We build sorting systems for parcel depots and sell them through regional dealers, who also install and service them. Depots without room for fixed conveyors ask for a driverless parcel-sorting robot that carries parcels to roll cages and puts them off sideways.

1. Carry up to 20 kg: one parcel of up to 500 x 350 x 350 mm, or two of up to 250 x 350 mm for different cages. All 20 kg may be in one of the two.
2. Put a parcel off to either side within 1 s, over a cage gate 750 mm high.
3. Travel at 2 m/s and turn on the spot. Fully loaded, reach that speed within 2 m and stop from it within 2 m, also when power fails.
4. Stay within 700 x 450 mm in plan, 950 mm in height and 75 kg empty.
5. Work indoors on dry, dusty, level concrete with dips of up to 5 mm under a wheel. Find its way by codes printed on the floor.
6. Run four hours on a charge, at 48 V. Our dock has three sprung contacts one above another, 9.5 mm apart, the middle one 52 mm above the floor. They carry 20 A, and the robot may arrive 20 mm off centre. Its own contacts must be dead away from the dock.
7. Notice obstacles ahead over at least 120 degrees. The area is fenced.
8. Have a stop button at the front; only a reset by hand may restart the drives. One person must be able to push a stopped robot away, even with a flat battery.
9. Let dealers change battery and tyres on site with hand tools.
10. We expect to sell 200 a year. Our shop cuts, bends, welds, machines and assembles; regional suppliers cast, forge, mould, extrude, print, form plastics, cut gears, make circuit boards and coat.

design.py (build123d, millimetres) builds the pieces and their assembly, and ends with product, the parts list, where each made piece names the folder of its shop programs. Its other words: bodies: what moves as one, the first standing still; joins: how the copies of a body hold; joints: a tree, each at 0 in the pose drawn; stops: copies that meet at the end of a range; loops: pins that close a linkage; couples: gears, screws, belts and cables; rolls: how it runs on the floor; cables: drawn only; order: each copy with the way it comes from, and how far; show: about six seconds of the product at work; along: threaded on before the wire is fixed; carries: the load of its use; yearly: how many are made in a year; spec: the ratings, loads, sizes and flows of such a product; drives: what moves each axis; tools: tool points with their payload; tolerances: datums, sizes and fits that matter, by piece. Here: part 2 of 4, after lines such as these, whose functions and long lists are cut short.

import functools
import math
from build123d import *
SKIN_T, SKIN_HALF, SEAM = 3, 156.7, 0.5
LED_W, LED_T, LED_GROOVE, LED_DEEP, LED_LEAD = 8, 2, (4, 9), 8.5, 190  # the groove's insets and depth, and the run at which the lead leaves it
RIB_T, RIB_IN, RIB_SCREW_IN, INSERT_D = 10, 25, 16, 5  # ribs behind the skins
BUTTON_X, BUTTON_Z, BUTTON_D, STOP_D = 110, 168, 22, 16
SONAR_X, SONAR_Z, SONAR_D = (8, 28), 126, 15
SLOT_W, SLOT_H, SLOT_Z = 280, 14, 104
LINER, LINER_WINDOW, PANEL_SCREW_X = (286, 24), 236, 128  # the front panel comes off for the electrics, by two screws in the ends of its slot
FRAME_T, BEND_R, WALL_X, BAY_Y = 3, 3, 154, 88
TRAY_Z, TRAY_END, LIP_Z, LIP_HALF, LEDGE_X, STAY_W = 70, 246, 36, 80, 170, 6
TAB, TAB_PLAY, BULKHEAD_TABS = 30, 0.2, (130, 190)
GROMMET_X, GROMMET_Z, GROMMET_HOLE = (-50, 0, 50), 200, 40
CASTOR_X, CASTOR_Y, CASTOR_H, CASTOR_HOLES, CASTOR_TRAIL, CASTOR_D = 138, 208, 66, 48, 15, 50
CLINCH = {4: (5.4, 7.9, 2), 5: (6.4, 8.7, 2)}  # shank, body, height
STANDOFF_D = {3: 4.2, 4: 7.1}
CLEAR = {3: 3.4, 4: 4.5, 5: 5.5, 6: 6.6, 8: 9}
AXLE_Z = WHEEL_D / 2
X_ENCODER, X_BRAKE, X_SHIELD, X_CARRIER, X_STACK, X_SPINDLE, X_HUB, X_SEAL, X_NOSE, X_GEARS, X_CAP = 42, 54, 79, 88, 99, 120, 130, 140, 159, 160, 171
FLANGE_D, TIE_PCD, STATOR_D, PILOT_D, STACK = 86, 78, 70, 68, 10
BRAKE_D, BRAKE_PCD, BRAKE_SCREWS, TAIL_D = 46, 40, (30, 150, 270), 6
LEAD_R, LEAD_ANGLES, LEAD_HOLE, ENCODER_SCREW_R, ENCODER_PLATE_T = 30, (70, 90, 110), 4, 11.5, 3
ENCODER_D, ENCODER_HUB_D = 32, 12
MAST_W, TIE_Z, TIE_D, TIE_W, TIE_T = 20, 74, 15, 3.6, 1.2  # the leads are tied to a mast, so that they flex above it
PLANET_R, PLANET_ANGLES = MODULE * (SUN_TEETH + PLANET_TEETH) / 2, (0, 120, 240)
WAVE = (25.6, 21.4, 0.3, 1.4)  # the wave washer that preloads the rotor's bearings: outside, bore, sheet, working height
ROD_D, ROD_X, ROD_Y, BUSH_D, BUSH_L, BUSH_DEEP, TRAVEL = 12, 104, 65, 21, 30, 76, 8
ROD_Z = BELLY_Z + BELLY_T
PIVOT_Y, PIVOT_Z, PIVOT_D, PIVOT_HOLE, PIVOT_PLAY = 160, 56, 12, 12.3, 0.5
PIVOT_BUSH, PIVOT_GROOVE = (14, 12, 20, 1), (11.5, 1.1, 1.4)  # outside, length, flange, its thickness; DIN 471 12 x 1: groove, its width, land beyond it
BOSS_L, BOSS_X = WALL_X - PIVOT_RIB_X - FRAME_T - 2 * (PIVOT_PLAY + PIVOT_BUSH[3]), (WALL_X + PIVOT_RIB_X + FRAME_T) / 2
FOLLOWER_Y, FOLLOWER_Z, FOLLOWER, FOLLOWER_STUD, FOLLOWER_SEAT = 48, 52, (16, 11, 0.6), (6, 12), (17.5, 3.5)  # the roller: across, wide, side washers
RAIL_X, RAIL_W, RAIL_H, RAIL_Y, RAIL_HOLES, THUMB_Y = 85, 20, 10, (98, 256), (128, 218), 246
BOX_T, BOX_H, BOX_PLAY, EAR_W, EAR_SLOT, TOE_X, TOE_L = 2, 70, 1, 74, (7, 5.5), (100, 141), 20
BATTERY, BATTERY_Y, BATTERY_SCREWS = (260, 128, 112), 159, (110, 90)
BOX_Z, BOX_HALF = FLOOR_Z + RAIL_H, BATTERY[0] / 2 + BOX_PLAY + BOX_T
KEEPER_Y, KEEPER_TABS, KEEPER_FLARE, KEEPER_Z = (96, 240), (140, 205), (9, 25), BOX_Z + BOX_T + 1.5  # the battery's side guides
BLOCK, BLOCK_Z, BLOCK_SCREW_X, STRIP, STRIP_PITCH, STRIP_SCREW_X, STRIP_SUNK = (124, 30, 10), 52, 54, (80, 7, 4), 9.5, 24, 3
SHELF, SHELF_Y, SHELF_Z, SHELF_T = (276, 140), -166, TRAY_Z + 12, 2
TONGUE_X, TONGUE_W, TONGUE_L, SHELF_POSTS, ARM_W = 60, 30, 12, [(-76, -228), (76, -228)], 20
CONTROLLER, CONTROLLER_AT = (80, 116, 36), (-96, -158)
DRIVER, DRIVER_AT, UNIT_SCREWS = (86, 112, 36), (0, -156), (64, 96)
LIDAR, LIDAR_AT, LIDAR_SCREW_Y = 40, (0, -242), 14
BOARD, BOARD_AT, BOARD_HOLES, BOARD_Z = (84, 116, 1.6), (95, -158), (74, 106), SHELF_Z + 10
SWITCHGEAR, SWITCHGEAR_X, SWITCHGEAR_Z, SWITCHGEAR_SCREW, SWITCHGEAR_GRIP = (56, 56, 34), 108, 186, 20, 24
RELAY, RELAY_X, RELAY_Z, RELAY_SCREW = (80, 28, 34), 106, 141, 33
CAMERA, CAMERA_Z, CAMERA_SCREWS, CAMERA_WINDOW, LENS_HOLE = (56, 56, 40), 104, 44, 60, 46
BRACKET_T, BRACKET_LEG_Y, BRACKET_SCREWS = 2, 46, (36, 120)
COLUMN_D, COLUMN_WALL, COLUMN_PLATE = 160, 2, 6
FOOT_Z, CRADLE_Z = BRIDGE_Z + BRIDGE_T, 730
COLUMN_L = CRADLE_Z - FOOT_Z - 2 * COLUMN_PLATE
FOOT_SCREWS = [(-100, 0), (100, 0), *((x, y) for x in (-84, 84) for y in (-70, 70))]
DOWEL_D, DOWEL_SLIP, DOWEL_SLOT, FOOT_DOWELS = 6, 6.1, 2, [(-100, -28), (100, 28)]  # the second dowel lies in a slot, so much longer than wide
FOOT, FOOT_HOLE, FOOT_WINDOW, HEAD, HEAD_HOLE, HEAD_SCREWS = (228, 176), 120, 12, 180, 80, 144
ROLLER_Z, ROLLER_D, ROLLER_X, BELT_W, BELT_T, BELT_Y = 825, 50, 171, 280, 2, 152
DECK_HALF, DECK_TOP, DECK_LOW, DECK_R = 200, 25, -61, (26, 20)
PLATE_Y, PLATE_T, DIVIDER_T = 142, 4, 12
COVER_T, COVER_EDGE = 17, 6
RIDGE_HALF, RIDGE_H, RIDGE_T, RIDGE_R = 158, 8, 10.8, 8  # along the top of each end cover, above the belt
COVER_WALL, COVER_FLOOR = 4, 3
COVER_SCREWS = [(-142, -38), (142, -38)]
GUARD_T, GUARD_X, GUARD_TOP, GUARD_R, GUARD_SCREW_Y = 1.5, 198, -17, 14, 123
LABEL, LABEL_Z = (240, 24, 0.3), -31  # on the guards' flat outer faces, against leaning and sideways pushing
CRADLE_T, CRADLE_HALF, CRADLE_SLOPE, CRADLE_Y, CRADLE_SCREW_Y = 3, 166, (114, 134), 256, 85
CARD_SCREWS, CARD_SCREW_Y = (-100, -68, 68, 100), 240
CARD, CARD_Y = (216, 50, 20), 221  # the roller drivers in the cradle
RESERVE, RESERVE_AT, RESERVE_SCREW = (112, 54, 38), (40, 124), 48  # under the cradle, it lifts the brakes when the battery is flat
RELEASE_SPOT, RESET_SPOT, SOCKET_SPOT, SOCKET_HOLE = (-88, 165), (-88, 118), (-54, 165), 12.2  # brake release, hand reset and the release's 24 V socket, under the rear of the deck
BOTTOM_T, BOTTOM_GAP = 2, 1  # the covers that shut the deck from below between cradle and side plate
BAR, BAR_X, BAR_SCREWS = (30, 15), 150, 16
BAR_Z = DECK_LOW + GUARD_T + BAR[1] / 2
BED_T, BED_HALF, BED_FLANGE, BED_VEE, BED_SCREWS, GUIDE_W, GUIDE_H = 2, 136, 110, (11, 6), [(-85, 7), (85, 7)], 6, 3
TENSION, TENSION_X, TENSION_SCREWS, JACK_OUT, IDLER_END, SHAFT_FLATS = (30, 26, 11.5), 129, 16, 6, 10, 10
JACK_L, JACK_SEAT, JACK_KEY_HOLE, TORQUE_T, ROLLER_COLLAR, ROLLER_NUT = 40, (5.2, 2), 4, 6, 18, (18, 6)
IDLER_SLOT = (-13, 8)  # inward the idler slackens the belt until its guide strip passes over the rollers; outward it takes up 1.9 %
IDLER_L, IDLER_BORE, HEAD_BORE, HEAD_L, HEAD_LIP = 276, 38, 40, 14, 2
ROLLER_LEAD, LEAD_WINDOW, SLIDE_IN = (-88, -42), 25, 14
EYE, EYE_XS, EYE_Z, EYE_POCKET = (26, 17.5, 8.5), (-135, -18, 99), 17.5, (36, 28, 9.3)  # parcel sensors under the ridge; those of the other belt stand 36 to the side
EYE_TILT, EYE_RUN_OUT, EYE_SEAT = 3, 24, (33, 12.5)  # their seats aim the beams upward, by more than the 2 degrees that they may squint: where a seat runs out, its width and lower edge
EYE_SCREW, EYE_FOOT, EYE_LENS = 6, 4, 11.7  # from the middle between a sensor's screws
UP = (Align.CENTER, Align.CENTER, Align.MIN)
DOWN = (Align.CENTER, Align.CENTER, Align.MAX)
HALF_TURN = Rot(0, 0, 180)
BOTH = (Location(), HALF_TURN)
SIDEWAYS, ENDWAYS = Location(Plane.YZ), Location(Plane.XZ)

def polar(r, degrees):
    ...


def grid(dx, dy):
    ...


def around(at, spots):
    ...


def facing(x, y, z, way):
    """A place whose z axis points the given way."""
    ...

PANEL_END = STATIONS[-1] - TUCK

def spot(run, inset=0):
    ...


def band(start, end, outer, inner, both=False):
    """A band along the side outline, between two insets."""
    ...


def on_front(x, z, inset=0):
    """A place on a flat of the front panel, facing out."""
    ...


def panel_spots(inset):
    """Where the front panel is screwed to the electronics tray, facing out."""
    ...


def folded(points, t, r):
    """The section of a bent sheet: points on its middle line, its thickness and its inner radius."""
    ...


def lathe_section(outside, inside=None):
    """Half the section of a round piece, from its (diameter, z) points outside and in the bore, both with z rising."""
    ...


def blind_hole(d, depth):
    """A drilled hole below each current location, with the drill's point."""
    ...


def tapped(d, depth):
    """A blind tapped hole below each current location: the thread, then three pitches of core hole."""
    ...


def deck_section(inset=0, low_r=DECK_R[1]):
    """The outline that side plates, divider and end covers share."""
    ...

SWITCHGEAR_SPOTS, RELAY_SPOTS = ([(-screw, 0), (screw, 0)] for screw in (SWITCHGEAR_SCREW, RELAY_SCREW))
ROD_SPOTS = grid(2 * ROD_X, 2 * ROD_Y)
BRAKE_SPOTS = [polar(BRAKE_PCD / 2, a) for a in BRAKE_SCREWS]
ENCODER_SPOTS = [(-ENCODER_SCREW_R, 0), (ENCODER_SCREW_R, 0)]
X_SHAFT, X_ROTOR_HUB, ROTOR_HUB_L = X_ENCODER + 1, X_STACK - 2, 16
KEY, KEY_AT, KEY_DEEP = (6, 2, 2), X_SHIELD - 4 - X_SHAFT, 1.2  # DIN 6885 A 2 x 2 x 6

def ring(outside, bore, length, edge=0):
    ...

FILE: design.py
# ---------------------------------------------------------------- carriers of battery and electrics
def make_battery_rail():
    with BuildPart() as rail:
        with Locations((0, sum(RAIL_Y) / 2, 0)):
            Box(RAIL_W, RAIL_Y[1] - RAIL_Y[0], RAIL_H, align=UP)
        with Locations(*[(0, y) for y in RAIL_HOLES]):
            Hole(2)  # M4
        with Locations((0, THUMB_Y)):
            Hole(INSERT_D / 2)
    return rail.part


def make_battery_box():
    """It slides in on the rails, its two toes under the guides, until the toes meet the bulkhead; two thumb screws hold its ears."""
    x, front, rear, wall = BOX_HALF - BOX_T / 2, BATTERY_Y - BATTERY[1] / 2, BATTERY_Y + BATTERY[1] / 2, BAY_Y + FRAME_T
    with BuildPart() as box:
        extrude(Plane.XZ.offset(-rear) * folded([(-x, BOX_H), (-x, BOX_T / 2), (x, BOX_T / 2), (x, BOX_H)], BOX_T, BOX_T), rear - wall - TOE_L - 4, dir=(0, -1, 0))
        with BuildSketch():
            with Locations((0, (front + rear) / 2)):
                Rectangle(2 * (BOX_HALF - 3 * BOX_T), BATTERY[1])
            with Locations(*[(side * sum(TOE_X) / 2, wall + TOE_L / 2) for side in (-1, 1)]):
                RectangleRounded(TOE_X[1] - TOE_X[0], TOE_L, 3)
            with Locations((-RAIL_X, rear), (RAIL_X, rear)):
                RectangleRounded(EAR_W, 2 * (RAIL_Y[1] - rear), 5)
        extrude(amount=BOX_T)
        with BuildSketch():
            with Locations((-RAIL_X, THUMB_Y), (RAIL_X, THUMB_Y)):
                SlotOverall(*EAR_SLOT)
            with Locations(*around((0, BATTERY_Y), grid(*BATTERY_SCREWS))):
                Circle(CLEAR[5] / 2)
        extrude(amount=BOX_T, mode=Mode.SUBTRACT)
    return box.part


def make_battery_guide():
    """Its flared edge steers the box in, and it holds the box's toe down while the battery is drawn."""
    edge, (front, rear), (flare, lead) = BOX_HALF + BOX_PLAY, KEEPER_Y, KEEPER_FLARE
    with BuildPart() as guide:
        with BuildSketch():
            Polygon((edge, front), (WALL_X, front), (WALL_X, rear), (edge + flare, rear), (edge, rear - lead), align=None)
            with Locations(*[(WALL_X, y) for y in KEEPER_TABS]):
                Rectangle(2 * FRAME_T, TAB)
        extrude(amount=FRAME_T / 2, both=True)
    return guide.part


STRIP_ROWS = (-STRIP_PITCH, 0, STRIP_PITCH)
STRIP_SCREWS = [(side * STRIP_SCREW_X, row) for row in STRIP_ROWS for side in (-1, 1)]
POST_SPOTS = [(STRIP_SCREW_X, STRIP_PITCH), (-STRIP_SCREW_X, 0), (STRIP_SCREW_X, -STRIP_PITCH)]  # plus, pilot, minus
HOLD_SPOTS = [at for at in STRIP_SCREWS if at not in POST_SPOTS]
BLOCK_BORE, STRIP_POCKET = (8, 4.5), (STRIP[0] + 0.4, STRIP[1] + 0.4)
POST_D, POST_HOLE, POST_COLLAR, POST_L = 5.4, 5.5, (7, 3.5), BLOCK[2] - STRIP_SUNK
POST_OUT = [(POST_COLLAR[0], -POST_COLLAR[1]), (POST_COLLAR[0], 0), (POST_D, 0), (POST_D, POST_L)]


def make_contact_post():
    """It carries the current from strip to terminal, and lets their screw clamp metal only."""
    with BuildPart() as post:
        revolve(lathe_section(POST_OUT), Axis.Z)
        Hole(CLEAR[3] / 2)
    return post.part


def make_charging_block():
    with BuildPart() as block:
        Box(*BLOCK, align=UP)
        with BuildSketch(Plane.XY.offset(BLOCK[2])):
            with Locations(*[(0, row) for row in STRIP_ROWS]):
                SlotOverall(*STRIP_POCKET)
        extrude(amount=-STRIP_SUNK, mode=Mode.SUBTRACT)
        with Locations(*HOLD_SPOTS):
            Hole(CLEAR[3] / 2)
        with Locations(*POST_SPOTS):
            Hole(POST_HOLE / 2)
        with Locations((-BLOCK_SCREW_X, 0, BLOCK[2]), (BLOCK_SCREW_X, 0, BLOCK[2])):
            CounterBoreHole(CLEAR[4] / 2, BLOCK_BORE[0] / 2, BLOCK_BORE[1])
    return block.part


def make_charging_strip():
    with BuildPart() as strip:
        with BuildSketch():
            SlotOverall(*STRIP[:2])
        extrude(amount=STRIP[2])
        with Locations((-STRIP_SCREW_X, 0), (STRIP_SCREW_X, 0)):
            Hole(1.5)  # M3
    return strip.part


UNIT_SPOTS = around(CONTROLLER_AT, grid(*UNIT_SCREWS)) + around(DRIVER_AT, grid(*UNIT_SCREWS))
LIDAR_SPOTS = [(0, -LIDAR_SCREW_Y), (0, LIDAR_SCREW_Y)]
BOARD_SPOTS = around(BOARD_AT, grid(*BOARD_HOLES))
ARM_NUTS = [Pos(0, 0, -SHELF_Z) * place for place in panel_spots(SKIN_T + RIB_T)]


def make_electronics_tray():
    """It slides out forward: two tongues lie in the bulkhead, two screws hold its front, and two bent-up arms carry the front panel."""
    middle = Plane(ARM_NUTS[0] * Pos(0, 0, -SHELF_T / 2))
    rise = middle.y_dir / middle.y_dir.Z
    knee, tip = middle.origin - rise * (middle.origin.Z - SHELF_T / 2), middle.origin + rise * SLOT_H / 2
    with BuildPart() as tray:
        with BuildSketch():
            with Locations((0, SHELF_Y)):
                RectangleRounded(*SHELF, 5)
            with Locations(LIDAR_AT):
                RectangleRounded(LIDAR + 8, LIDAR, 5)
            with Locations(*[(side * TONGUE_X, SHELF_Y + SHELF[1] / 2) for side in (-1, 1)]):
                RectangleRounded(TONGUE_W, 2 * TONGUE_L, 5)
        extrude(amount=SHELF_T)
        for side in (-1, 1):
            extrude(Plane.YZ.offset(side * PANEL_SCREW_X) * folded([(SHELF_Y, SHELF_T / 2), (knee.Y, knee.Z), (tip.Y, tip.Z)], SHELF_T, SHELF_T), ARM_W / 2, both=True)
        for spots, d in ((UNIT_SPOTS + SHELF_POSTS, CLEAR[4]), (around(LIDAR_AT, LIDAR_SPOTS), CLEAR[3]), (BOARD_SPOTS, STANDOFF_D[3])):
            with Locations(*spots):
                Hole(d / 2)
        with Locations(*ARM_NUTS):
            Hole(CLINCH[4][0] / 2, SHELF_T)
    return tray.part


def make_power_board():
    with BuildPart() as board:
        Box(*BOARD, align=UP)
        with Locations(*grid(*BOARD_HOLES)):
            Hole(1.6)
    return board.part


def make_camera_bracket():
    low, top, leg, toe = BRACKET_T / 2, CAMERA_Z - ROD_Z - BRACKET_T / 2, BRACKET_LEG_Y, BRACKET_SCREWS[1] / 2 + 8
    with BuildPart() as bracket:
        extrude(Plane.YZ * folded([(-toe, low), (-leg, low), (-leg, top), (leg, top), (leg, low), (toe, low)], BRACKET_T, BRACKET_T), CAMERA[0] / 2 + 2, both=True)
        Hole(LENS_HOLE / 2)
        with Locations(*grid(CAMERA_SCREWS, CAMERA_SCREWS)):
            Hole(CLEAR[3] / 2)
        with Locations(*grid(*BRACKET_SCREWS)):
            Hole(CLEAR[4] / 2)
    return bracket.part


# ---------------------------------------------------------------- column
def make_column():
    return ring(COLUMN_D, COLUMN_D - 2 * COLUMN_WALL, COLUMN_L)


def dowel_slot():
    """It points at the other dowel, so that it takes up what welding does to their distance."""
    (x0, y0), (x1, y1) = FOOT_DOWELS
    with BuildSketch() as sketch:
        with Locations((x1, y1)):
            SlotCenterToCenter(DOWEL_SLOT, DOWEL_SLIP, rotation=math.degrees(math.atan2(y1 - y0, x1 - x0)))
    return sketch.sketch


def make_column_foot(slotted=True):
    with BuildPart() as foot:
        with BuildSketch():
            RectangleRounded(*FOOT, 14)
        extrude(amount=COLUMN_PLATE)
        Hole(FOOT_HOLE / 2)
        with Locations(*FOOT_SCREWS):
            Hole(CLEAR[8] / 2)
        with Locations(FOOT_DOWELS[0]):
            Hole(DOWEL_SLIP / 2)
        if slotted:
            extrude(dowel_slot(), COLUMN_PLATE, dir=(0, 0, 1), mode=Mode.SUBTRACT)
        with Locations(*ROD_SPOTS):
            Hole(FOOT_WINDOW / 2)  # the rods' screws come out with the column in place
    return foot.part


def make_column_head():
    with BuildPart() as head:
        with BuildSketch():
            RectangleRounded(HEAD, HEAD, 18)
        extrude(amount=COLUMN_PLATE)
        Hole(HEAD_HOLE / 2)
        with Locations(*grid(HEAD_SCREWS, HEAD_SCREWS)):
            Hole(3)  # M6
    return head.part


# ---------------------------------------------------------------- deck
CRADLE_H = ROLLER_Z + DECK_LOW - CRADLE_Z
CRADLE_SCREWS = [(x, y + dy) for x, y in grid(2 * BAR_X, 2 * BELT_Y) for dy in (-CRADLE_SCREW_Y, CRADLE_SCREW_Y)]
CARD_SPOTS = [(x, side * CARD_SCREW_Y) for side in (-1, 1) for x in CARD_SCREWS]
RESERVE_SPOTS = [(RESERVE_AT[0] + dx, RESERVE_AT[1]) for dx in (-RESERVE_SCREW, RESERVE_SCREW)]


def make_cradle():
    low, top, (foot, knee), t = CRADLE_T / 2, CRADLE_H - CRADLE_T / 2, CRADLE_SLOPE, CRADLE_T
    flap, root = CRADLE_Y - t / 2, foot - 7
    with BuildPart() as cradle:
        extrude(Plane.XZ * folded([(-CRADLE_HALF, top), (-knee, top), (-foot, low), (foot, low), (knee, top), (CRADLE_HALF, top)], t, BEND_R), CRADLE_Y - t - 0.5, both=True)
        with Locations((0, -CRADLE_Y, 0), (0, CRADLE_Y, 0)):
            Box(2 * (root + t), 2 * (2 * t + BEND_R), 2 * t, mode=Mode.SUBTRACT)  # bend reliefs
        extrude(Plane.YZ * folded([(-flap, CRADLE_H - 1), (-flap, low), (flap, low), (flap, CRADLE_H - 1)], t, BEND_R), root, both=True)
        with BuildSketch(Plane.XZ.offset(flap), Plane.XZ.offset(-flap)):
            Polygon((-foot - 5, 8), (foot + 5, 8), (knee, CRADLE_H - 1), (-knee, CRADLE_H - 1), align=None)  # the end flaps close the trough
        extrude(amount=t / 2, both=True)
        Hole(GROMMET_HOLE / 2)
        for spots, d in ((grid(HEAD_SCREWS, HEAD_SCREWS), CLEAR[6]), (CRADLE_SCREWS, CLEAR[5]), (CARD_SPOTS, CLEAR[4]), ([RELEASE_SPOT, RESET_SPOT], BUTTON_D + 0.2), ([SOCKET_SPOT], SOCKET_HOLE), (RESERVE_SPOTS, CLINCH[4][0])):
            with Locations(*spots):
                Hole(d / 2)
        with BuildSketch():
            with Locations((-BAR_X, 0), (BAR_X, 0)):
                SlotCenterToCenter(2 * (BELT_Y - GUARD_SCREW_Y + SLIDE_IN), 11, rotation=90)  # the guards' screw heads slide in here
        extrude(amount=CRADLE_H, mode=Mode.SUBTRACT)
    return cradle.part


BAR_SPOTS = [(side * BAR_X + dx, BAR_Z) for side in (-1, 1) for dx in (-BAR_SCREWS / 2, BAR_SCREWS / 2)]
TENSION_SPOTS = grid(2 * TENSION_X, TENSION_SCREWS)
EYE_SPOTS = [(x + side * EYE_SCREW, EYE_Z) for x in EYE_XS for side in (-1, 1)]
EYE_LEAN = Pos(0, EYE_RUN_OUT, 0) * Rot(EYE_TILT, 0, 0) * Pos(0, -EYE_RUN_OUT, 0)  # from the side plate's face to the sensors' seats


def flatted_shaft(play=0):
    """The motor roller's shaft end: 12 across, with two flats."""
    with BuildSketch() as sketch:
        Circle(6 + play)
        Rectangle(14, SHAFT_FLATS + 2 * play, mode=Mode.INTERSECT)
    return sketch.sketch


def shaft_fork():
    """The seat of that shaft, open toward the deck's edge so that its lead and plug need pass no hole."""
    with BuildSketch() as sketch:
        add(flatted_shaft(0.1))
        Rectangle(DECK_HALF - ROLLER_X + 1, SHAFT_FLATS + 0.2, align=(Align.MAX, Align.CENTER))
    return sketch.sketch


def eye_seats():
    wide, low = EYE_SEAT
    with BuildSketch() as sketch:
        with Locations(*[(x, DECK_TOP) for x in EYE_XS]):
            RectangleRounded(wide, 2 * (DECK_TOP - low), 3)
    return sketch.sketch


def make_side_plate(seats=True):
    with BuildPart() as plate:
        with BuildSketch():
            add(deck_section())
            with Locations((-ROLLER_X, 0)):
                add(shaft_fork(), mode=Mode.SUBTRACT)
            with Locations((ROLLER_X + sum(IDLER_SLOT) / 2, 0)):
                SlotCenterToCenter(IDLER_SLOT[1] - IDLER_SLOT[0], IDLER_END + 0.3, mode=Mode.SUBTRACT)
            for spots, d in (([ROLLER_LEAD], LEAD_WINDOW), (BAR_SPOTS, CLEAR[5]), (BED_SCREWS + TENSION_SPOTS, CLEAR[4]), (COVER_SCREWS, CLINCH[4][0])):
                with Locations(*spots):
                    Circle(d / 2, mode=Mode.SUBTRACT)
        extrude(amount=PLATE_T)
        if seats:
            seat = Pos(0, 0, PLATE_T) * EYE_LEAN
            extrude(seat * eye_seats(), PLATE_T, dir=Plane(seat).z_dir, mode=Mode.SUBTRACT)
            with Locations(*[seat * Pos(x, z) for x, z in EYE_SPOTS]):
                Hole(1.5)  # M3
    return plate.part


BAR_HOLES, BAR_THREAD = (-GUARD_SCREW_Y, -CRADLE_SCREW_Y, CRADLE_SCREW_Y, GUARD_SCREW_Y), 11


def make_cross_bar():
    with BuildPart() as bar:
        Box(BAR[0], 2 * PLATE_Y, BAR[1])
        with Locations(*[(0, y) for y in BAR_HOLES]):
            Hole(2.5)  # M5
        with Locations(*[facing(x, y, 0, (0, y / PLATE_Y, 0)) for x, y in grid(BAR_SCREWS, 2 * PLATE_Y)]):
            tapped(5, BAR_THREAD)
    return bar.part


def make_slider_bed():
    """A vee along its middle clears the belt's guide strip."""
    top, y, edge = ROLLER_D / 2 - BED_T / 2, PLATE_Y - BED_T / 2, PLATE_Y - 3 * BED_T
    vee = [(-BED_VEE[0], top), (0, top - BED_VEE[1]), (BED_VEE[0], top)]
    with BuildPart() as bed:
        extrude(Plane.YZ * folded([(-y, -3), (-y, top), *vee, (y, top), (y, -3)], BED_T, BED_T), BED_HALF, both=True)
        with Locations(*grid(2 * BED_HALF, 2 * PLATE_Y)):
            Box(2 * (BED_HALF - BED_FLANGE), 2 * (PLATE_Y - edge), 2 * ROLLER_D, mode=Mode.SUBTRACT)  # room for the tensioners' screws
        with Locations(*[facing(x, 0, z, (0, 1, 0)) for x, z in BED_SCREWS]):
            Hole(CLINCH[4][0] / 2)
    return bed.part


def make_guard():
    x, z = GUARD_X - GUARD_T / 2, DECK_LOW + GUARD_T / 2
    with BuildPart() as guard:
        extrude(Plane.XZ * folded([(x, GUARD_TOP), (x, z), (BAR_X - BAR[0] / 2, z)], GUARD_T, GUARD_R), PLATE_Y - 0.5, both=True)
        with BuildSketch(Plane.XY.offset(z)):
            with Locations(*[(BAR_X - IDLER_SLOT[1] / 2, y) for y in BAR_HOLES]):
                SlotCenterToCenter(IDLER_SLOT[1], CLEAR[5])  # it follows the idler outward
        extrude(amount=GUARD_T, both=True, mode=Mode.SUBTRACT)
    return guard.part


def make_warning_label():
    with BuildPart() as label:
        with BuildSketch():
            RectangleRounded(*LABEL[:2], 3)
        extrude(amount=LABEL[2])
    return label.part


def make_bottom_cover():
    """It keeps fingers from the belt's return strand and from the leads. The guards' outer screws hold it, and its edge lies under the side plate"""
    inner, outer = CRADLE_Y + BOTTOM_GAP - BELT_Y, PLATE_Y + PLATE_T - 0.5
    with BuildPart() as cover:
        with BuildSketch():
            with Locations((0, -(inner + outer) / 2)):
                RectangleRounded(2 * CRADLE_HALF, outer - inner, 3)
        extrude(amount=BOTTOM_T)
        with Locations((-BAR_X, -GUARD_SCREW_Y), (BAR_X, -GUARD_SCREW_Y)):
            Hole(CLEAR[5] / 2)
    return cover.part


def make_tension_block():
    with BuildPart() as block:
        Box(*TENSION, align=UP)
        with Locations((0, -TENSION_SCREWS / 2), (0, TENSION_SCREWS / 2)):
            Hole(2)  # M4
        with Locations(facing(TENSION[0] / 2, 0, JACK_OUT, (1, 0, 0))):
            blind_hole(*JACK_SEAT)  # the jacking screw's tip turns in here
    return block.part


TORQUE_ARM = ROLLER_X - TENSION_X
TORQUE_SPOTS = [(TORQUE_ARM, side * TENSION_SCREWS / 2) for side in (-1, 1)]


def make_torque_plate():
    """The motor roller's nut clamps this fork and the side plate to the shaft's collar; the fork holds the flats, and the lead lies between its prongs."""
    with BuildPart() as plate:
        with BuildSketch():
            with Locations((TORQUE_ARM / 2 - 2, 0)):
                RectangleRounded(TORQUE_ARM + 18, TENSION[1] - 1, 3)
            add(shaft_fork(), mode=Mode.SUBTRACT)
        extrude(amount=TORQUE_T)
        with Locations(*TORQUE_SPOTS):
            Hole(2)  # M4
    return plate.part


TUBE_IN = [(HEAD_BORE + 1, -IDLER_L / 2), (HEAD_BORE, 0.5 - IDLER_L / 2), (HEAD_BORE, HEAD_L + 1 - IDLER_L / 2), (IDLER_BORE, HEAD_L + 1 - IDLER_L / 2)]
GROOVE_W, GROOVE_D = GUIDE_W + 1, ROLLER_D - 2 * GUIDE_H - 1


def mirrored(points):
    return points + [(d, -z) for d, z in points[::-1]]


def roller_section(length):
    return mirrored([(ROLLER_D, -length / 2), (ROLLER_D, -GROOVE_W / 2), (GROOVE_D, -GROOVE_W / 2)])


def make_idler_tube():
    with BuildPart() as tube:
        revolve(lathe_section(roller_section(IDLER_L), mirrored(TUBE_IN)), Axis.Z)
    return tube.part


# z = 0 is the tube's end; seat for a 6001
HEAD_OUT = [(HEAD_BORE - 1, -HEAD_L), (HEAD_BORE + 0.05, 1 - HEAD_L), (HEAD_BORE + 0.05, 0), (ROLLER_D - 0.4, 0), (ROLLER_D - 0.4, HEAD_LIP)]
HEAD_SEAT = -5
HEAD_IN = [(29, -HEAD_L), (27.99, 0.5 - HEAD_L), (27.99, HEAD_SEAT), (22, HEAD_SEAT), (22, HEAD_LIP)]  # the seat closes further as the head is pressed in


def make_idler_head():
    with BuildPart() as head:
        revolve(lathe_section(HEAD_OUT, HEAD_IN), Axis.Z)
    return head.part


IDLER_BEARING, IDLER_PLAY = IDLER_L / 2 + HEAD_SEAT - 8, 0.15
JACK_Y = PLATE_Y + PLATE_T + JACK_OUT
IDLER_HALF = JACK_Y + 5.5
IDLER_OUT = [(IDLER_END - 1, -IDLER_HALF), (IDLER_END, 0.5 - IDLER_HALF), (IDLER_END, 0.2 - PLATE_Y), (11.4, 0.2 - PLATE_Y), (12, 0.5 - PLATE_Y), (12, IDLER_PLAY - IDLER_BEARING), (16, IDLER_PLAY - IDLER_BEARING)]


def make_idler_shaft():
    """Each end is the nut of a jacking screw, whose socket faces the deck's edge."""
    with BuildPart() as shaft:
        revolve(lathe_section(mirrored(IDLER_OUT)), Axis.Z)
        with Locations(*[facing(0, 0, side * JACK_Y, (1, 0, 0)) for side in (-1, 1)]):
            Hole(2.5)  # M5
    return shaft.part


DIVIDER_BORE, DIVIDER_WINDOW, DIVIDER_WINDOW_Z, DIVIDER_GATE = (9, 6), (372, 32), -2, (200, 120)


def divider_section():
    with BuildSketch() as sketch:
        add(deck_section(low_r=8))
        with Locations((0, DIVIDER_WINDOW_Z)):
            RectangleRounded(*DIVIDER_WINDOW, 8, mode=Mode.SUBTRACT)  # room for the tensioners
        with Locations((0, DECK_LOW)):
            RectangleRounded(*DIVIDER_GATE, 8, mode=Mode.SUBTRACT)  # it opens the window to the cutter
        with Locations((-BAR_X, DECK_LOW), (BAR_X, DECK_LOW)):
            RectangleRounded(30, 30, 6, mode=Mode.SUBTRACT)  # room for screw heads
    return sketch.sketch


def make_divider():
    with BuildPart() as divider:
        extrude(divider_section(), DIVIDER_T, dir=(0, 0, 1))
        with Locations(*[(x, z, DIVIDER_T) for x, z in COVER_SCREWS]):
            CounterBoreHole(CLEAR[4] / 2, DIVIDER_BORE[0] / 2, DIVIDER_BORE[1])
        with Locations(facing(0, 0, DIVIDER_T / 2, (1, 0, 0))):
            Hole(JACK_KEY_HOLE / 2)  # a hex key reaches the inner jacking screws through both ends
    return divider.part


BOSS_D, COVER_BORE = 14, (9, 11)


def ridge_section():
    """The deck's outline with the ridge on it, which falls at each end in two arcs."""
    top, run = DECK_TOP + RIDGE_H, math.sqrt(RIDGE_R**2 - (RIDGE_R - RIDGE_H / 2) ** 2)
    crest, turn, foot = (RIDGE_HALF, top), (RIDGE_HALF + run, top - RIDGE_H / 2), (RIDGE_HALF + 2 * run, DECK_TOP)
    with BuildSketch() as sketch:
        with BuildLine():
            RadiusArc(foot, turn, RIDGE_R)
            RadiusArc(turn, crest, -RIDGE_R)
            Polyline(crest, (0, top), (0, 0), (foot[0], 0), foot)
        make_face()
        mirror(about=Plane.YZ)
        add(deck_section())
    return sketch.sketch


def eye_pockets():
    with BuildSketch() as sketch:
        with Locations(*[(x, EYE_Z) for x in EYE_XS]):
            RectangleRounded(*EYE_POCKET[:2], 3)
    return sketch.sketch


def make_end_cover():
    with BuildPart() as cover:
        extrude(deck_section(), COVER_T, dir=(0, 0, 1))
        fillet(cover.edges().group_by(Axis.Z)[-1], COVER_EDGE)
        extrude(ridge_section(), RIDGE_T, dir=(0, 0, 1))
        extrude(eye_pockets(), EYE_POCKET[2], dir=(0, 0, 1), mode=Mode.SUBTRACT)
        with BuildSketch():
            add(deck_section(COVER_WALL))
            with Locations(*COVER_SCREWS):
                Circle(BOSS_D / 2, mode=Mode.SUBTRACT)
        extrude(amount=COVER_T - COVER_FLOOR, mode=Mode.SUBTRACT)
        with Locations(*[(x, z, COVER_T) for x, z in COVER_SCREWS]):
            CounterBoreHole(CLEAR[4] / 2, COVER_BORE[0] / 2, COVER_BORE[1])
    return cover.part


# ---------------------------------------------------------------- standard parts
CAP_HEADS, BUTTON_HEADS, KEYS = {3: 5.5, 4: 7, 5: 8.5, 6: 10, 8: 13}, {3: (5.7, 1.65), 4: (7.6, 2.2), 5: (9.5, 2.75), 6: (10.5, 3.3)}, {3: 2, 4: 2.5, 5: 3, 6: 4}
CAP_KEYS = {3: 2.5, 4: 3, 5: 4, 6: 5, 8: 6}


@functools.cache
def make_screw(standard, d, length):
    tip = [(0.8 * d, -length), (d, 0.1 * d - length)]
    if standard == "ISO4762":
        head, key = [(d, 0), (CAP_HEADS[d], 0), (CAP_HEADS[d], 0.9 * d), (CAP_HEADS[d] - 0.2 * d, d)], CAP_KEYS[d]
    elif standard == "ISO7380":
        wide, high = BUTTON_HEADS[d]
        head, key = [(d, 0), (wide, 0), (wide, 0.15 * high), (0.85 * wide, 0.55 * high), (0.5 * wide, high)], KEYS[d]
    elif standard == "ISO4026":
        head, key = [(d, 0)], d / 2
    else:
        head, key = [(d, -0.62 * d), (2.24 * d, 0)], KEYS[d]
    with BuildPart() as screw:
        revolve(lathe_section(tip + head), Axis.Z)
        with BuildSketch(Plane.XY.offset(head[-1][1])):
            RegularPolygon(key / 2, 6, major_radius=False)
        extrude(amount=-0.4 * d, mode=Mode.SUBTRACT)
    return screw.part


def make_thumb_screw():
    with BuildPart() as screw:
        revolve(lathe_section([(4, -10), (4, 0), (8, 0), (8, 6), (16, 6), (16, 9), (15, 9.5)]), Axis.Z)
    return screw.part


def make_nut(d, flats, high):
    with BuildPart() as nut:
        with BuildSketch():
            RegularPolygon(flats / 2, 6, major_radius=False)
            Circle(d / 2, mode=Mode.SUBTRACT)
        extrude(amount=high)
    return nut.part


def make_clinch_nut(d):
    shank, body, high = CLINCH[d]
    with BuildPart() as nut:
        revolve(lathe_section([(shank, -0.9), (shank, 0), (body, 0), (body, high)], [(d, -0.9), (d, high)]), Axis.Z)
    return nut.part


def make_insert():
    with BuildPart() as insert:
        Cylinder(2.5, 8, align=DOWN)
        Hole(2)
    return insert.part


def make_dowel():
    with BuildPart() as dowel:
        revolve(lathe_section([(5, 0), (6, 0.8), (6, 11.2), (5, 12)]), Axis.Z)
    return dowel.part


BEARINGS = {"6000": (10, 15.1, 26, 8), "6001": (12, 17.1, 28, 8), "608": (8, 12.5, 22, 7), "61812": (60, 66, 78, 10)}  # bore, inner ring, outside, width


def make_inner_ring(number):
    bore, land, _, wide = BEARINGS[number]
    with BuildPart() as part:
        revolve(lathe_section([(land, 0), (land, wide)], [(bore + 0.6, 0), (bore, 0.3), (bore, wide - 0.3), (bore + 0.6, wide)]), Axis.Z)
    return part.part


def make_outer_ring(number):
    _, land, outside, wide = BEARINGS[number]
    rim = outside - (outside - land) / 2
    with BuildPart() as part:
        revolve(lathe_section([(outside - 0.6, 0), (outside, 0.3), (outside, wide - 0.3), (outside - 0.6, wide)],
                              [(rim, 0), (rim, 0.4), (land + 0.1, 0.4), (land + 0.1, wide - 0.4), (rim, wide - 0.4), (rim, wide)]), Axis.Z)
    return part.part


def make_circlip(groove, t, wide, lug, gap, eye):
    with BuildPart() as clip:
        with BuildSketch():
            with Locations((0, 0.2 * wide)):
                Circle(groove / 2 + 0.8 * wide)
            Rectangle(gap + 4 * eye, groove / 2 + lug, align=(Align.CENTER, Align.MAX))
            Circle(groove / 2 + lug, mode=Mode.INTERSECT)
            Circle(groove / 2, mode=Mode.SUBTRACT)
            Rectangle(gap, groove, align=(Align.CENTER, Align.MAX), mode=Mode.SUBTRACT)
            with Locations(*[(side * (gap / 2 + eye), -math.sqrt((groove / 2 + lug - eye) ** 2 - (gap / 2 + eye) ** 2)) for side in (-1, 1)]):
                Circle(eye / 2, mode=Mode.SUBTRACT)
        extrude(amount=t)
    return clip.part


def make_key():
    with BuildPart() as key:
        with BuildSketch():
            SlotOverall(*KEY[:2], rotation=90)
        extrude(amount=KEY[2])
    return key.part


def make_seal():
    with BuildPart() as seal:
        revolve(lathe_section([(22, 0), (22, 7)], [(13, 0), (12, 5), (13.5, 6.5), (15, 6.5), (15, 2), (19, 2), (19, 7)]), Axis.Z)
    return seal.part


def make_grommet(hole, bore, panel, rim, lip):
    with BuildPart() as grommet:
        revolve(lathe_section([(rim - 2, -lip), (rim, 0), (hole, 0), (hole, panel), (rim, panel), (rim - 2, panel + lip)], [(bore, -lip), (bore, panel + lip)]), Axis.Z)
    return grommet.part


TERMINAL_T, TERMINAL_MOUTH = 0.8, (16, 0, 2)


def make_ring_terminal():
    with BuildPart() as terminal:
        Cylinder(3.3, TERMINAL_T, align=UP)
        Box(6, 3.4, TERMINAL_T, align=(Align.MIN, Align.CENTER, Align.MIN))
        with Locations(facing(*TERMINAL_MOUTH, (1, 0, 0))):
            Cylinder(2.45, 10.5, align=DOWN)  # barrel in its sleeve
        Hole(1.6)
    return terminal.part

def make_lock_washer(bore, outside, t):
    with BuildPart() as washer:
        add(ring(outside, bore, t))
        with Locations(Location((outside / 2, 0, t / 2), (30, 0, 0))):
            Box(outside / 2, 0.25, 4 * t, mode=Mode.SUBTRACT)  # the split
    return washer.part


def make_wave_washer():
    outside, bore, t, high = WAVE
    edges = [Edge.make_spline([(*polar(d / 2, a), (high - t) / 2 * (1 + math.cos(math.radians(3 * a)))) for a in range(0, 360, 10)], periodic=True) for d in (bore, outside)]
    with BuildPart() as washer:
        extrude(Face.make_surface_from_curves(*edges), amount=t, dir=(0, 0, 1))
    return washer.part


def make_ball_bush():
    """Its balls run on the rod without play; the bore is drawn 0.04 over it"""
    with BuildPart() as bush:
        add(ring(BUSH_D, ROD_D + 0.04, BUSH_L, 0.4))
        for z in (3.5, BUSH_L - 4.8):
            revolve(lathe_section([(22, z), (22, z + 1.3)], [(20, z), (20, z + 1.3)]), Axis.Z, mode=Mode.SUBTRACT)
    return bush.part


def make_pivot_bush():
    """It is sold oversize and takes its size from the bore; its own bore is drawn 0.04 over the pin"""
    outside, long, flange, t = PIVOT_BUSH
    with BuildPart() as bush:
        revolve(lathe_section([(outside - 0.4, t - long), (outside + 0.03, t + 0.6 - long), (outside + 0.03, 0), (flange, 0), (flange, t)], [(PIVOT_D + 0.04, t - long), (PIVOT_D + 0.04, 0), (outside, t)]), Axis.Z)
    return bush.part


def make_cam_follower():
    """z = 0 is its shoulder. The roller turns on needles, and is drawn in one with the stud"""
    (d, wide, side), (stud, long) = FOLLOWER, FOLLOWER_STUD
    with BuildPart() as follower:
        revolve(lathe_section([(stud - 1, -long), (stud, 0.5 - long), (stud, 0), (12, 0), (12, side), (d - 0.6, side), (d, side + 0.3), (d, side + wide - 0.3), (d - 0.6, side + wide), (12, side + wide), (12, wide + 2 * side)]), Axis.Z)
        with BuildSketch(Plane.XY.offset(wide + 2 * side)):
            RegularPolygon(1.5, 6, major_radius=False)
        extrude(amount=-3, mode=Mode.SUBTRACT)
    return follower.part


def make_cable_tie():
    with BuildPart() as tie:
        Cylinder(TIE_D / 2 + TIE_T, TIE_W)
        with Locations((0, TIE_D / 2 + 2.3, 0)):
            Box(6.4, 4.6, 6.2)  # the ratchet head
        Hole(TIE_D / 2)
    return tie.part


CLIP_D, CLIP_Z, CLIP_Y = 11.5, 10, -100


def make_harness_clip():
    with BuildPart() as clip:
        Box(25, 25, 2, align=UP)
        Box(8, 10, CLIP_Z, align=UP)
        with Locations(facing(0, 0, CLIP_Z, (0, 1, 0))):
            Cylinder(CLIP_D / 2 + 1.4, 10)
            Hole(CLIP_D / 2)
    return clip.part


# Plugs of one kind that lie near each other have different coding pins
PLUGS = {"Plug": (10, 7, 6, 8), "Board plug": (16, 7, 6, 8), "Power plug": (18, 10, 8, 12), "Charge plug": (24, 8, 8, 12)}  # across, thick, depth in the socket, length outside


def plug_section(kind, grip=0):
    wide, thick = PLUGS[kind][:2]
    with BuildSketch() as sketch:
        Rectangle(wide + grip, thick)
        with Locations((wide / 4, thick / 2)):
            Rectangle(2, 2)  # the key
    return sketch.sketch


def make_plug(kind):
    wide, thick, deep, long = PLUGS[kind]
    with BuildPart() as plug:
        Box(wide + 2, thick + 3, long, align=UP)
        chamfer(plug.edges().group_by(Axis.Z)[-1], 1.5)
        extrude(plug_section(kind, 0.06), deep, dir=(0, 0, -1))
    return plug.part


def cut_sockets(sockets):
    for kind, place in sockets.values():
        extrude(place * plug_section(kind), PLUGS[kind][2] + 0.5, dir=-Plane(place).z_dir, mode=Mode.SUBTRACT)


def plug_for(at):
    """A third item marks a board, power or charge socket."""
    return f"{at[2].capitalize()} plug" if len(at) > 2 else "Plug"


def on_top(high, **spots):
    """Sockets in a unit's top."""
    return {name: (plug_for(at), Pos(at[0], at[1], high)) for name, at in spots.items()}


def on_side(y, way, **spots):
    return {name: (plug_for(at), facing(at[0], y, at[1], (0, way, 0))) for name, at in spots.items()}


def cased_unit(size, sockets, screws, d, deep=8, fins=0):
    """A bought unit in a case that stands on z = 0, with tapped holes below and keyed sockets."""
    with BuildPart() as unit:
        Box(*size, align=UP)
        fillet(unit.edges().filter_by(Axis.Z), 3)
        if fins:
            with Locations(*[(side * size[0] / 2, 0, 12 + 5 * k) for side in (-1, 1) for k in range(fins)]):
                Box(8, size[1], 2.5, mode=Mode.SUBTRACT)
        with Locations(*screws):
            Cylinder(d / 2, deep, align=UP, mode=Mode.SUBTRACT)
        cut_sockets(sockets)
    return unit.part


def wall_unit(size, sockets, screws):
    """A bought unit that is screwed to a wall through its own front."""
    with BuildPart() as unit:
        Box(*size, align=UP)
        fillet(unit.edges().filter_by(Axis.Z), 3)
        with Locations(*[(x, y, size[2]) for x, y in screws]):
            CounterBoreHole(CLEAR[4] / 2, 4, size[2] - SWITCHGEAR_GRIP)
        cut_sockets(sockets)
    return unit.part


CONTROLLER_SOCKETS = on_top(CONTROLLER[2], bms=(24, 14), camera=(24, 0), can=(24, -14), board=(24, -28, "board"), sonar_1=(24, -42), sonar_2=(6, -48), lidar=(-14, -48), aerial_left=(-28, -4), aerial_right=(-10, -34))
DRIVER_SOCKETS = on_top(DRIVER[2], motor_right=(24, 20, "power"), motor_left=(-24, 20, "power"), encoder_right=(26, -2), encoder_left=(-26, -2), can_out=(0, 4), can_in=(-24, -22), safety=(26, -18), supply=(20, -40, "power"))
CONTACTOR_SOCKETS = on_top(SWITCHGEAR[2], supply=(14, -16, "power"), wheels=(-14, -16, "power"), deck=(-14, 14, "power"), coil=(14, 14))
FUSE_SOCKETS = on_top(SWITCHGEAR[2], battery=(-8, 18, "power"), contactor=(14, -16, "power"), board=(-14, -17))
RELAY_SOCKETS = on_top(RELAY[2], driver=(-18, 0), button=(0, 0), board=(18, 0))
CAMERA_SOCKETS = on_top(CAMERA[2], data=(0, 0))
LIDAR_SOCKETS = {"data": ("Plug", facing(-LIDAR / 2, 0, 7, (-1, 0, 0)))}
CARD_SOCKETS = on_side(CARD[1] / 2, 1, roller=(-94, 10), eye_1=(-78, 10), eye_2=(-62, 10), eye_3=(-46, 10), supply=(-10, 10, "power"), can=(14, 10), supply_on=(58, 10, "power"), can_on=(84, 10))
BATTERY_SOCKETS = on_side(BATTERY[1] / 2, 1, main=(-96, 54, "power"), bms=(-68, 54), charge=(0, 54, "charge"))
SONAR_L, STOP_L, BUTTON_L = 18, 35, 37  # behind the front panel, where each has its socket
SONAR_SOCKETS, STOP_SOCKETS, BUTTON_SOCKETS = ({"lead": ("Plug", Pos(0, 0, -long) * Rot(180, 0, 0))} for long in (SONAR_L, STOP_L, BUTTON_L))
CARD_HOLES = [(x, CARD_Y - CARD_SCREW_Y) for x in CARD_SCREWS]


def make_controller():
    return cased_unit(CONTROLLER, CONTROLLER_SOCKETS, grid(*UNIT_SCREWS), 4, fins=4)


def make_wheel_driver():
    return cased_unit(DRIVER, DRIVER_SOCKETS, grid(*UNIT_SCREWS), 4, fins=4)


def make_contactor():
    return wall_unit(SWITCHGEAR, CONTACTOR_SOCKETS, SWITCHGEAR_SPOTS)


def make_fuse_box():
    return wall_unit(SWITCHGEAR, FUSE_SOCKETS, SWITCHGEAR_SPOTS)


def make_safety_relay():
    return wall_unit(RELAY, RELAY_SOCKETS, RELAY_SPOTS)


def make_reserve_pack():
    """Its lead and barrel plug are stowed under a flap in its case."""
    return wall_unit(RESERVE, {}, [(-RESERVE_SCREW, 0), (RESERVE_SCREW, 0)])


def make_roller_driver():
    return cased_unit(CARD, CARD_SOCKETS, CARD_HOLES, 4, 10)


def make_camera():
    with BuildPart() as camera:
        add(cased_unit(CAMERA, CAMERA_SOCKETS, grid(CAMERA_SCREWS, CAMERA_SCREWS), 3))
        revolve(lathe_section([(45, -6), (45, 0)], [(30, -6), (30, 0)]), Axis.Z)  # ring light
        Cylinder(8, 4, align=DOWN)  # lens
    return camera.part


def make_lidar():
    with BuildPart() as lidar:
        add(cased_unit((LIDAR, LIDAR, 14), LIDAR_SOCKETS, LIDAR_SPOTS, 3, 7))
        revolve(lathe_section([(34, 14), (36, 16), (36, 28), (32, 31)]), Axis.Z)  # window round the scanning head
    return lidar.part


def make_battery():
    with BuildPart() as battery:
        Box(*BATTERY, align=UP)
        fillet(battery.edges().filter_by(Axis.Y), 4)
        extrude(Plane.XY.offset(92) * folded([(-50, BATTERY[1] / 2), (-50, BATTERY[1] / 2 + 28), (50, BATTERY[1] / 2 + 28), (50, BATTERY[1] / 2)], 6, 5), 6, both=True)  # handle
        with Locations(*grid(*BATTERY_SCREWS)):
            Cylinder(2.5, 10, align=UP, mode=Mode.SUBTRACT)
        cut_sockets(BATTERY_SOCKETS)
    return battery.part


def make_antenna():
    with BuildPart() as antenna:
        Box(80, 16, 8, align=UP)
        chamfer(antenna.edges().group_by(Axis.Z)[-1], 1.5)
    return antenna.part


def make_led_strip():
    """Its back sticks to the groove's inner wall, so that it shines outward through 6 mm of the arch."""
    with BuildPart() as strip:
        extrude(band(0, PANEL_END - 10, LED_GROOVE[1] - LED_T, LED_GROOVE[1], both=True), LED_W, dir=(0, 0, 1))
    return strip.part


def make_sonar():
    with BuildPart() as sonar:
        revolve(lathe_section([(SONAR_D, -SONAR_L), (SONAR_D, 0), (17, 0), (16, 1.2)]), Axis.Z)
        with Locations((0, 0, 1.2)):
            Hole(5.5, 1.5)
        cut_sockets(SONAR_SOCKETS)
    return sonar.part


EYE_LEAD = (-EYE[0] / 2, 0.5, 6.5)


def make_parcel_sensor():
    """z = 0 is its face on the side plate, above whose edge its window looks across the belt."""
    with BuildPart() as sensor:
        with Locations((0, EYE[1] / 2 - EYE_FOOT)):
            Box(*EYE, align=UP)
        with Locations((-EYE_SCREW, 0), (EYE_SCREW, 0)):
            Hole(1.6)
        with BuildSketch():
            with Locations((0, EYE_LENS)):
                SlotOverall(16, 2.6)  # its window
        extrude(amount=0.3, mode=Mode.SUBTRACT)
    return sensor.part


def make_stator():
    with BuildPart() as stack:
        add(ring(STATOR_D, 51, STACK))
        with PolarLocations(25.5, 18):
            Box(2.4, 1.2, STACK, align=UP, mode=Mode.SUBTRACT)  # slot mouths
    return stack.part


def make_windings():
    """Both end windings and the three phase leads, which leave at -z."""
    with BuildPart() as windings:
        for z in (-5, STACK):
            revolve(lathe_section([(63, z), (66, z + 1.5), (66, z + 3.5), (63, z + 5)], [(54, z), (54, z + 5)]), Axis.Z)
        with Locations(*[(*polar(LEAD_R, a), -5) for a in LEAD_ANGLES]):
            Cylinder(0.9, 19, align=DOWN)
    return windings.part


def make_magnet_ring():
    with BuildPart() as rotor:
        add(ring(49.8, 40, STACK + 4))
        with PolarLocations(24.9, 20):
            Box(5.4, 0.5, STACK + 4, align=UP, mode=Mode.SUBTRACT)  # between the magnets
    return rotor.part


BRAKE_L = X_SHIELD - X_BRAKE


def make_brake_body():
    """Coil, armature and spacer sleeves; z = 0 is the face on the end shield."""
    with BuildPart() as body:
        revolve(lathe_section([(BRAKE_D - 1, -BRAKE_L), (BRAKE_D, 0.5 - BRAKE_L), (BRAKE_D, -7.2), (BRAKE_D - 1, -7.2), (BRAKE_D - 1, -4.1)], [(29, -BRAKE_L), (29, 0.8 - BRAKE_L), (12, 0.8 - BRAKE_L), (12, -4.1)]), Axis.Z)
        with Locations(*BRAKE_SPOTS):
            Cylinder(2.4, 5, align=DOWN)
            Hole(1.6)
        with Locations(facing(0, BRAKE_D / 2 - 1, -15, (0, 1, 0))):
            Cylinder(2, 6, align=UP)  # the leads' sleeve
    return body.part


def make_brake_disc():
    with BuildPart() as disc:
        revolve(lathe_section([(10.5, -8), (10.5, -4), (33, -4), (33, -0.1)], [(TAIL_D, -8), (TAIL_D, -0.1)]), Axis.Z)
        Box(KEY[1], TAIL_D / 2 + 1, 8, align=(Align.CENTER, Align.MIN, Align.MAX), mode=Mode.SUBTRACT)
    return disc.part


ENCODER_L = X_BRAKE - ENCODER_PLATE_T - X_ENCODER
X_ENCODER_HUB, GRUB_Z = X_SHAFT + 0.5, 3


def make_encoder_body():
    with BuildPart() as body:
        Cylinder(ENCODER_D / 2, ENCODER_L, align=UP)
        Box(16, 22, ENCODER_L, align=(Align.CENTER, Align.MIN, Align.MIN))
        Hole(ENCODER_HUB_D / 2 + 0.2)
        with Locations(*ENCODER_SPOTS):
            Hole(1.7)
        with Locations(facing(0, 0, X_ENCODER_HUB - X_ENCODER + GRUB_Z, (0, -1, 0))):
            Cylinder(2, 20, align=UP, mode=Mode.SUBTRACT)  # way for the set screw's key
    return body.part


def make_encoder_hub():
    with BuildPart() as hub:
        add(ring(ENCODER_HUB_D, TAIL_D + 0.03, 7))
        with Locations(facing(0, 0, GRUB_Z, (0, -1, 0))):
            Cylinder(1.5, 7, align=UP, mode=Mode.SUBTRACT)
    return hub.part


ROLLER_SLEEVE = (-6.5, 0, PLATE_Y + PLATE_T + TORQUE_T / 2)
ROLLER_THREAD = (PLATE_Y + PLATE_T + TORQUE_T, PLATE_Y + PLATE_T + TORQUE_T + ROLLER_NUT[1] + 1)


def make_roller_shaft():
    """The motor roller's shaft with its stator and a collar at each end. At +z it has an M12 x 1 thread."""
    with BuildPart() as shaft:
        revolve(lathe_section(mirrored([(ROLLER_COLLAR, -PLATE_Y), (ROLLER_COLLAR, 1.5 - PLATE_Y), (12, 1.5 - PLATE_Y), (12, -90), (36, -90)])), Axis.Z)
        extrude(Plane.XY.offset(PLATE_Y) * flatted_shaft(-0.01), ROLLER_THREAD[1] - PLATE_Y, dir=(0, 0, 1))
        extrude(Plane.XY.offset(-PLATE_Y) * flatted_shaft(-0.01), PLATE_T, dir=(0, 0, -1))
        with Locations(facing(*ROLLER_SLEEVE, (1, 0, 0))):
            Cylinder(2.8, 3, align=UP)  # the lead's sleeve
    return shaft.part


def make_roller_tube():
    with BuildPart() as tube:
        revolve(lathe_section(roller_section(BELT_W), mirrored([(12.1, -BELT_W / 2), (12.1, 14 - BELT_W / 2), (37, 14 - BELT_W / 2)])), Axis.Z)
    return tube.part


def make_belt():
    with BuildPart() as belt:
        for outer, inner, half in ((ROLLER_D + 2 * BELT_T, ROLLER_D, BELT_W / 2), (ROLLER_D, ROLLER_D - 2 * GUIDE_H, GUIDE_W / 2)):
            with BuildSketch():
                SlotCenterToCenter(2 * ROLLER_X, outer)
                SlotCenterToCenter(2 * ROLLER_X, inner, mode=Mode.SUBTRACT)
            extrude(amount=half, both=True)
    return belt.part


def make_castor_plate():
    with BuildPart() as plate:
        with BuildSketch():
            RectangleRounded(60, 60, 5)
            with Locations(*grid(CASTOR_HOLES, CASTOR_HOLES)):
                Circle(3.1, mode=Mode.SUBTRACT)
        extrude(amount=-2)
        revolve(lathe_section([(7.2, -14), (11.6, -12.2), (8, -12.2), (8, -5.6), (36.8, -5.6), (29, -2)]), Axis.Z)  # upper race and king pin
    return plate.part


def make_castor_fork():
    axle = CASTOR_D / 2 - CASTOR_H
    with BuildPart() as fork:
        extrude(Plane.YZ * folded([(-13.5, -60), (-13.5, -11), (13.5, -11), (13.5, -60)], 2, 3), CASTOR_D, both=True)
        with BuildSketch(Plane.XZ):
            Polygon((20, -10), (-20, -10), (-CASTOR_TRAIL - 8, axle + 2), (-CASTOR_TRAIL - 5, axle - 7), (-CASTOR_TRAIL + 5, axle - 7), (20, -18), align=None)
        extrude(amount=CASTOR_D, both=True, mode=Mode.INTERSECT)
        revolve(lathe_section([(40, -10), (36.8, -5.7)]), Axis.Z)  # lower race
        Hole(4.1)
        with Locations(facing(-CASTOR_TRAIL, 0, axle, (0, 1, 0))):
            Cylinder(3, 37)
        with BuildSketch(*[Plane(facing(-CASTOR_TRAIL, side * 14.5, axle, (0, side, 0))) for side in (-1, 1)]):
            RegularPolygon(4.8, 6, major_radius=False)
        extrude(amount=3.9)
    return fork.part


def make_castor_wheel():
    with BuildPart() as wheel:
        Cylinder(CASTOR_D / 2, 20)
        fillet(wheel.edges().filter_by(GeomType.CIRCLE), 3.2)
        Cylinder(7.4, 24.6)
        Hole(3.1)
    return wheel.part


def make_stop_body():
    with BuildPart() as body:
        revolve(lathe_section([(16, -9.5), (16, 0), (20, 0), (20, 4), (18, 5)]), Axis.Z)
        with Locations((0, 0, 5)):
            Hole(6.7, 5)
    return body.part


def make_stop_head():
    with BuildPart() as head:
        with Locations((0, 0, 9)):
            Cylinder(15, 8, align=UP)
        fillet(head.edges().group_by(Axis.Z)[-1], 6)
        with Locations((0, 0, 4)):
            Cylinder(6.6, 6, align=UP)
    return head.part


def make_stop_contacts():
    with BuildPart() as contacts:
        with Locations((0, 0, -9.5)):
            Box(20, 20, 18.5, align=DOWN)
        fillet(contacts.edges().filter_by(Axis.Z), 2)
        with Locations((0, 0, -STOP_L)):
            Box(14, 12, 8, align=UP)
        cut_sockets(STOP_SOCKETS)
    return contacts.part


def button_barrel():
    with BuildPart() as body:
        revolve(lathe_section([(20, -30), (20, -16), (22, -16), (22, 0), (25, 0), (25, 1.4), (23.4, 2.2)]), Axis.Z)
        with Locations((0, 0, 2.2)):
            Hole(9.6, 5.5)
        with Locations((0, 0, -BUTTON_L)):
            Box(14, 12, 8, align=UP)  # terminal block
    return body.part


def make_button_body():
    with BuildPart() as body:
        add(button_barrel())
        cut_sockets(BUTTON_SOCKETS)
    return body.part


def make_release_body():
    """A collar stands above the cap, so that only a fingertip presses it."""
    with BuildPart() as body:
        add(button_barrel())
        add(ring(25, 21, 7))
    return body.part


def make_button_cap():
    with BuildPart() as cap:
        Cylinder(9.5, 3.5, align=UP)
        fillet(cap.edges().group_by(Axis.Z)[-1], 1)
    return cap.part


SOCKET_PIN = 2.45  # centre pin
SOCKET_MOUTH = 6.3  # opening for the plug
SOCKET_FLANGE = 13.8  # flange diameter
SOCKET_FLANGE_H = 2  # flange height
SOCKET_NECK = 12  # major diameter of the neck's thread
SOCKET_FLATS = 11  # across the neck's two flats
SOCKET_LEN = 14  # neck length behind the panel's front
SOCKET_DEEP = 10  # depth that the plug enters
SOCKET_PANEL = 2  # panel thickness as drawn
SOCKET_NUT = 14  # nut, across flats
SOCKET_NUT_H = 4.3  # nut height
SOCKET_TAGS = [[0, 0], [0, -4], [0, 4]]  # solder tags, as [x, y]: centre pin, sleeve, switch
SOCKET_TAG = [2.2, 0.4, 4.5]  # tag: width, thickness, length


def make_socket_body():
    with BuildPart() as body:
        Cylinder(SOCKET_NECK / 2, SOCKET_LEN, align=(Align.CENTER, Align.CENTER, Align.MAX))
        Box(SOCKET_NECK, SOCKET_FLATS, 2 * SOCKET_LEN, mode=Mode.INTERSECT)  # two flats keep it from turning
        Cylinder(SOCKET_FLANGE / 2, SOCKET_FLANGE_H, align=(Align.CENTER, Align.CENTER, Align.MIN))
        chamfer(body.edges().group_by(Axis.Z)[-1], 0.5)
        with Locations((0, 0, SOCKET_FLANGE_H)):
            Cylinder(SOCKET_MOUTH / 2, SOCKET_DEEP, align=(Align.CENTER, Align.CENTER, Align.MAX), mode=Mode.SUBTRACT)
    return body.part


def make_socket_metal():
    wide, thick, long = SOCKET_TAG
    with BuildPart() as metal:
        with Locations((0, 0, SOCKET_FLANGE_H - SOCKET_DEEP)):
            Cylinder(SOCKET_PIN / 2, SOCKET_DEEP - 1, align=(Align.CENTER, Align.CENTER, Align.MIN))
        fillet(metal.edges().group_by(Axis.Z)[-1], 0.3 * SOCKET_PIN)
        for x, y in SOCKET_TAGS:
            with Locations((x, y, -SOCKET_LEN - long / 2)):
                Box(wide, thick, long)
            with Locations(Location((x, y, -SOCKET_LEN - 0.65 * long), (90, 0, 0))):
                Cylinder(0.28 * wide, 2, mode=Mode.SUBTRACT)  # wire eye
    return metal.part


def make_socket_nut():
    with BuildPart() as nut:
        with BuildSketch(Plane.XY.offset(-SOCKET_PANEL)):
            RegularPolygon(SOCKET_NUT / 2, 6, major_radius=False, rotation=30)
            Circle(SOCKET_NECK / 2 + 0.02, mode=Mode.SUBTRACT)
        extrude(amount=-SOCKET_NUT_H)
    return nut.part


# ---------------------------------------------------------------- where the copies stand
DRIVES = [turn * Pos(0, 0, AXLE_Z) * SIDEWAYS for turn in BOTH]  # right, left
CASSETTES = [turn * Pos(0, -BELT_Y, ROLLER_Z) for turn in BOTH]  # front, rear
SIDES = [turn * SIDEWAYS for turn in BOTH]
FLIP, DOWNWARD, ABOVE = Rot(180, 0, 0), (0, 0, -1), (0, 0, 1)


def each(frames, *places):
    return [frame * place for frame in frames for place in places]


def axial(x, spots=((0, 0),), turn=Location()):
    """Places in both drives, x from the robot's middle."""
    return each(DRIVES, *[Pos(u, v, x) * turn for u, v in spots])


def upright(spots, z, way=ABOVE):
    return [facing(x, y, z, way) for x, y in spots]


def across(spots, y, inward=False):
    """Places on both side plates of both cassettes, y from the cassette's middle; the outer plate's come first."""
    return each(CASSETTES, *[facing(x, side * y, z, (0, -side if inward else side, 0)) for side in (-1, 1) for x, z in spots])


def corners(x, y, z):
    """A place in each corner of the base, with z across the robot and x toward the nearer end."""
    return [facing(sx * x, sy * y, z, (1, 0, 0)) * Rot(0, 90 - 90 * sy, 0) for sx, sy in CORNERS]


def ribs():
    """Right rear, left rear, left front, right front."""
    return each(BOTH, Pos(WALL_X - RIB_T, 0, 0) * SIDEWAYS, Pos(-WALL_X, 0, 0) * SIDEWAYS)


def rib_inserts(runs):
    return each(BOTH, *[facing(side * WALL_X, *spot(run, RIB_SCREW_IN), (side, 0, 0)) for side in (1, -1) for run in runs])


PLANET_SPOTS = [polar(PLANET_R, a) for a in PLANET_ANGLES]
ROD_PAIRS = [(ROD_X, -ROD_Y), (ROD_X, ROD_Y), (-ROD_X, ROD_Y), (-ROD_X, -ROD_Y)]
CORNERS = grid(2, 2)
CASTORS = [Pos(sx * CASTOR_X, sy * CASTOR_Y, CASTOR_H) * Rot(0, 0, -90) for sx, sy in CORNERS]
PIVOTS = corners(BOSS_X, PIVOT_Y, PIVOT_Z)
BLOCK_AT = HALF_TURN * Pos(0, -TRAY_END, BLOCK_Z) * ENDWAYS
TERMINALS = [BLOCK_AT * Pos(x, row, -POST_COLLAR[1]) * Rot(0, 0, turn) * FLIP for (x, row), turn in zip(POST_SPOTS, (150, 90, 150))]  # their leads lie down under the battery as it slides out
HEAD_SPOTS, HEAD_TOP = grid(HEAD_SCREWS, HEAD_SCREWS), CRADLE_Z + CRADLE_T
FUSE_AT, CONTACTOR_AT = (Pos(side * SWITCHGEAR_X, -BAY_Y - FRAME_T, SWITCHGEAR_Z) * ENDWAYS for side in (-1, 1))
RELAY_AT = Pos(RELAY_X, -BAY_Y - FRAME_T, RELAY_Z) * ENDWAYS
RELEASE_AT, RESET_AT, SOCKET_AT = upright([RELEASE_SPOT, RESET_SPOT, SOCKET_SPOT], CRADLE_Z, DOWNWARD)
CARDS = [turn * Pos(0, -CARD_Y, CRADLE_Z + CRADLE_T) for turn in BOTH]
STOP_AT, BUTTON_AT = on_front(BUTTON_X, BUTTON_Z), on_front(-BUTTON_X, BUTTON_Z)
OUTER_FACE = PLATE_Y + PLATE_T
IDLERS, ROLLERS = each(CASSETTES, Pos(ROLLER_X, 0, 0) * ENDWAYS), each(CASSETTES, Pos(-ROLLER_X, 0, 0) * ENDWAYS)
COVERS = each(CASSETTES, Pos(0, -OUTER_FACE, 0) * ENDWAYS)
DIVIDER_AT = HALF_TURN * Pos(0, DIVIDER_T / 2, ROLLER_Z) * ENDWAYS
JACK_TIP = TENSION_X + TENSION[0] / 2 - JACK_SEAT[1] - 0.3 * (JACK_SEAT[0] - 4)  # in the point of the drilled seat
EYE_SEATS = each(COVERS, EYE_LEAN)
SONARS = [on_front(x, SONAR_Z) for x in SONAR_X]
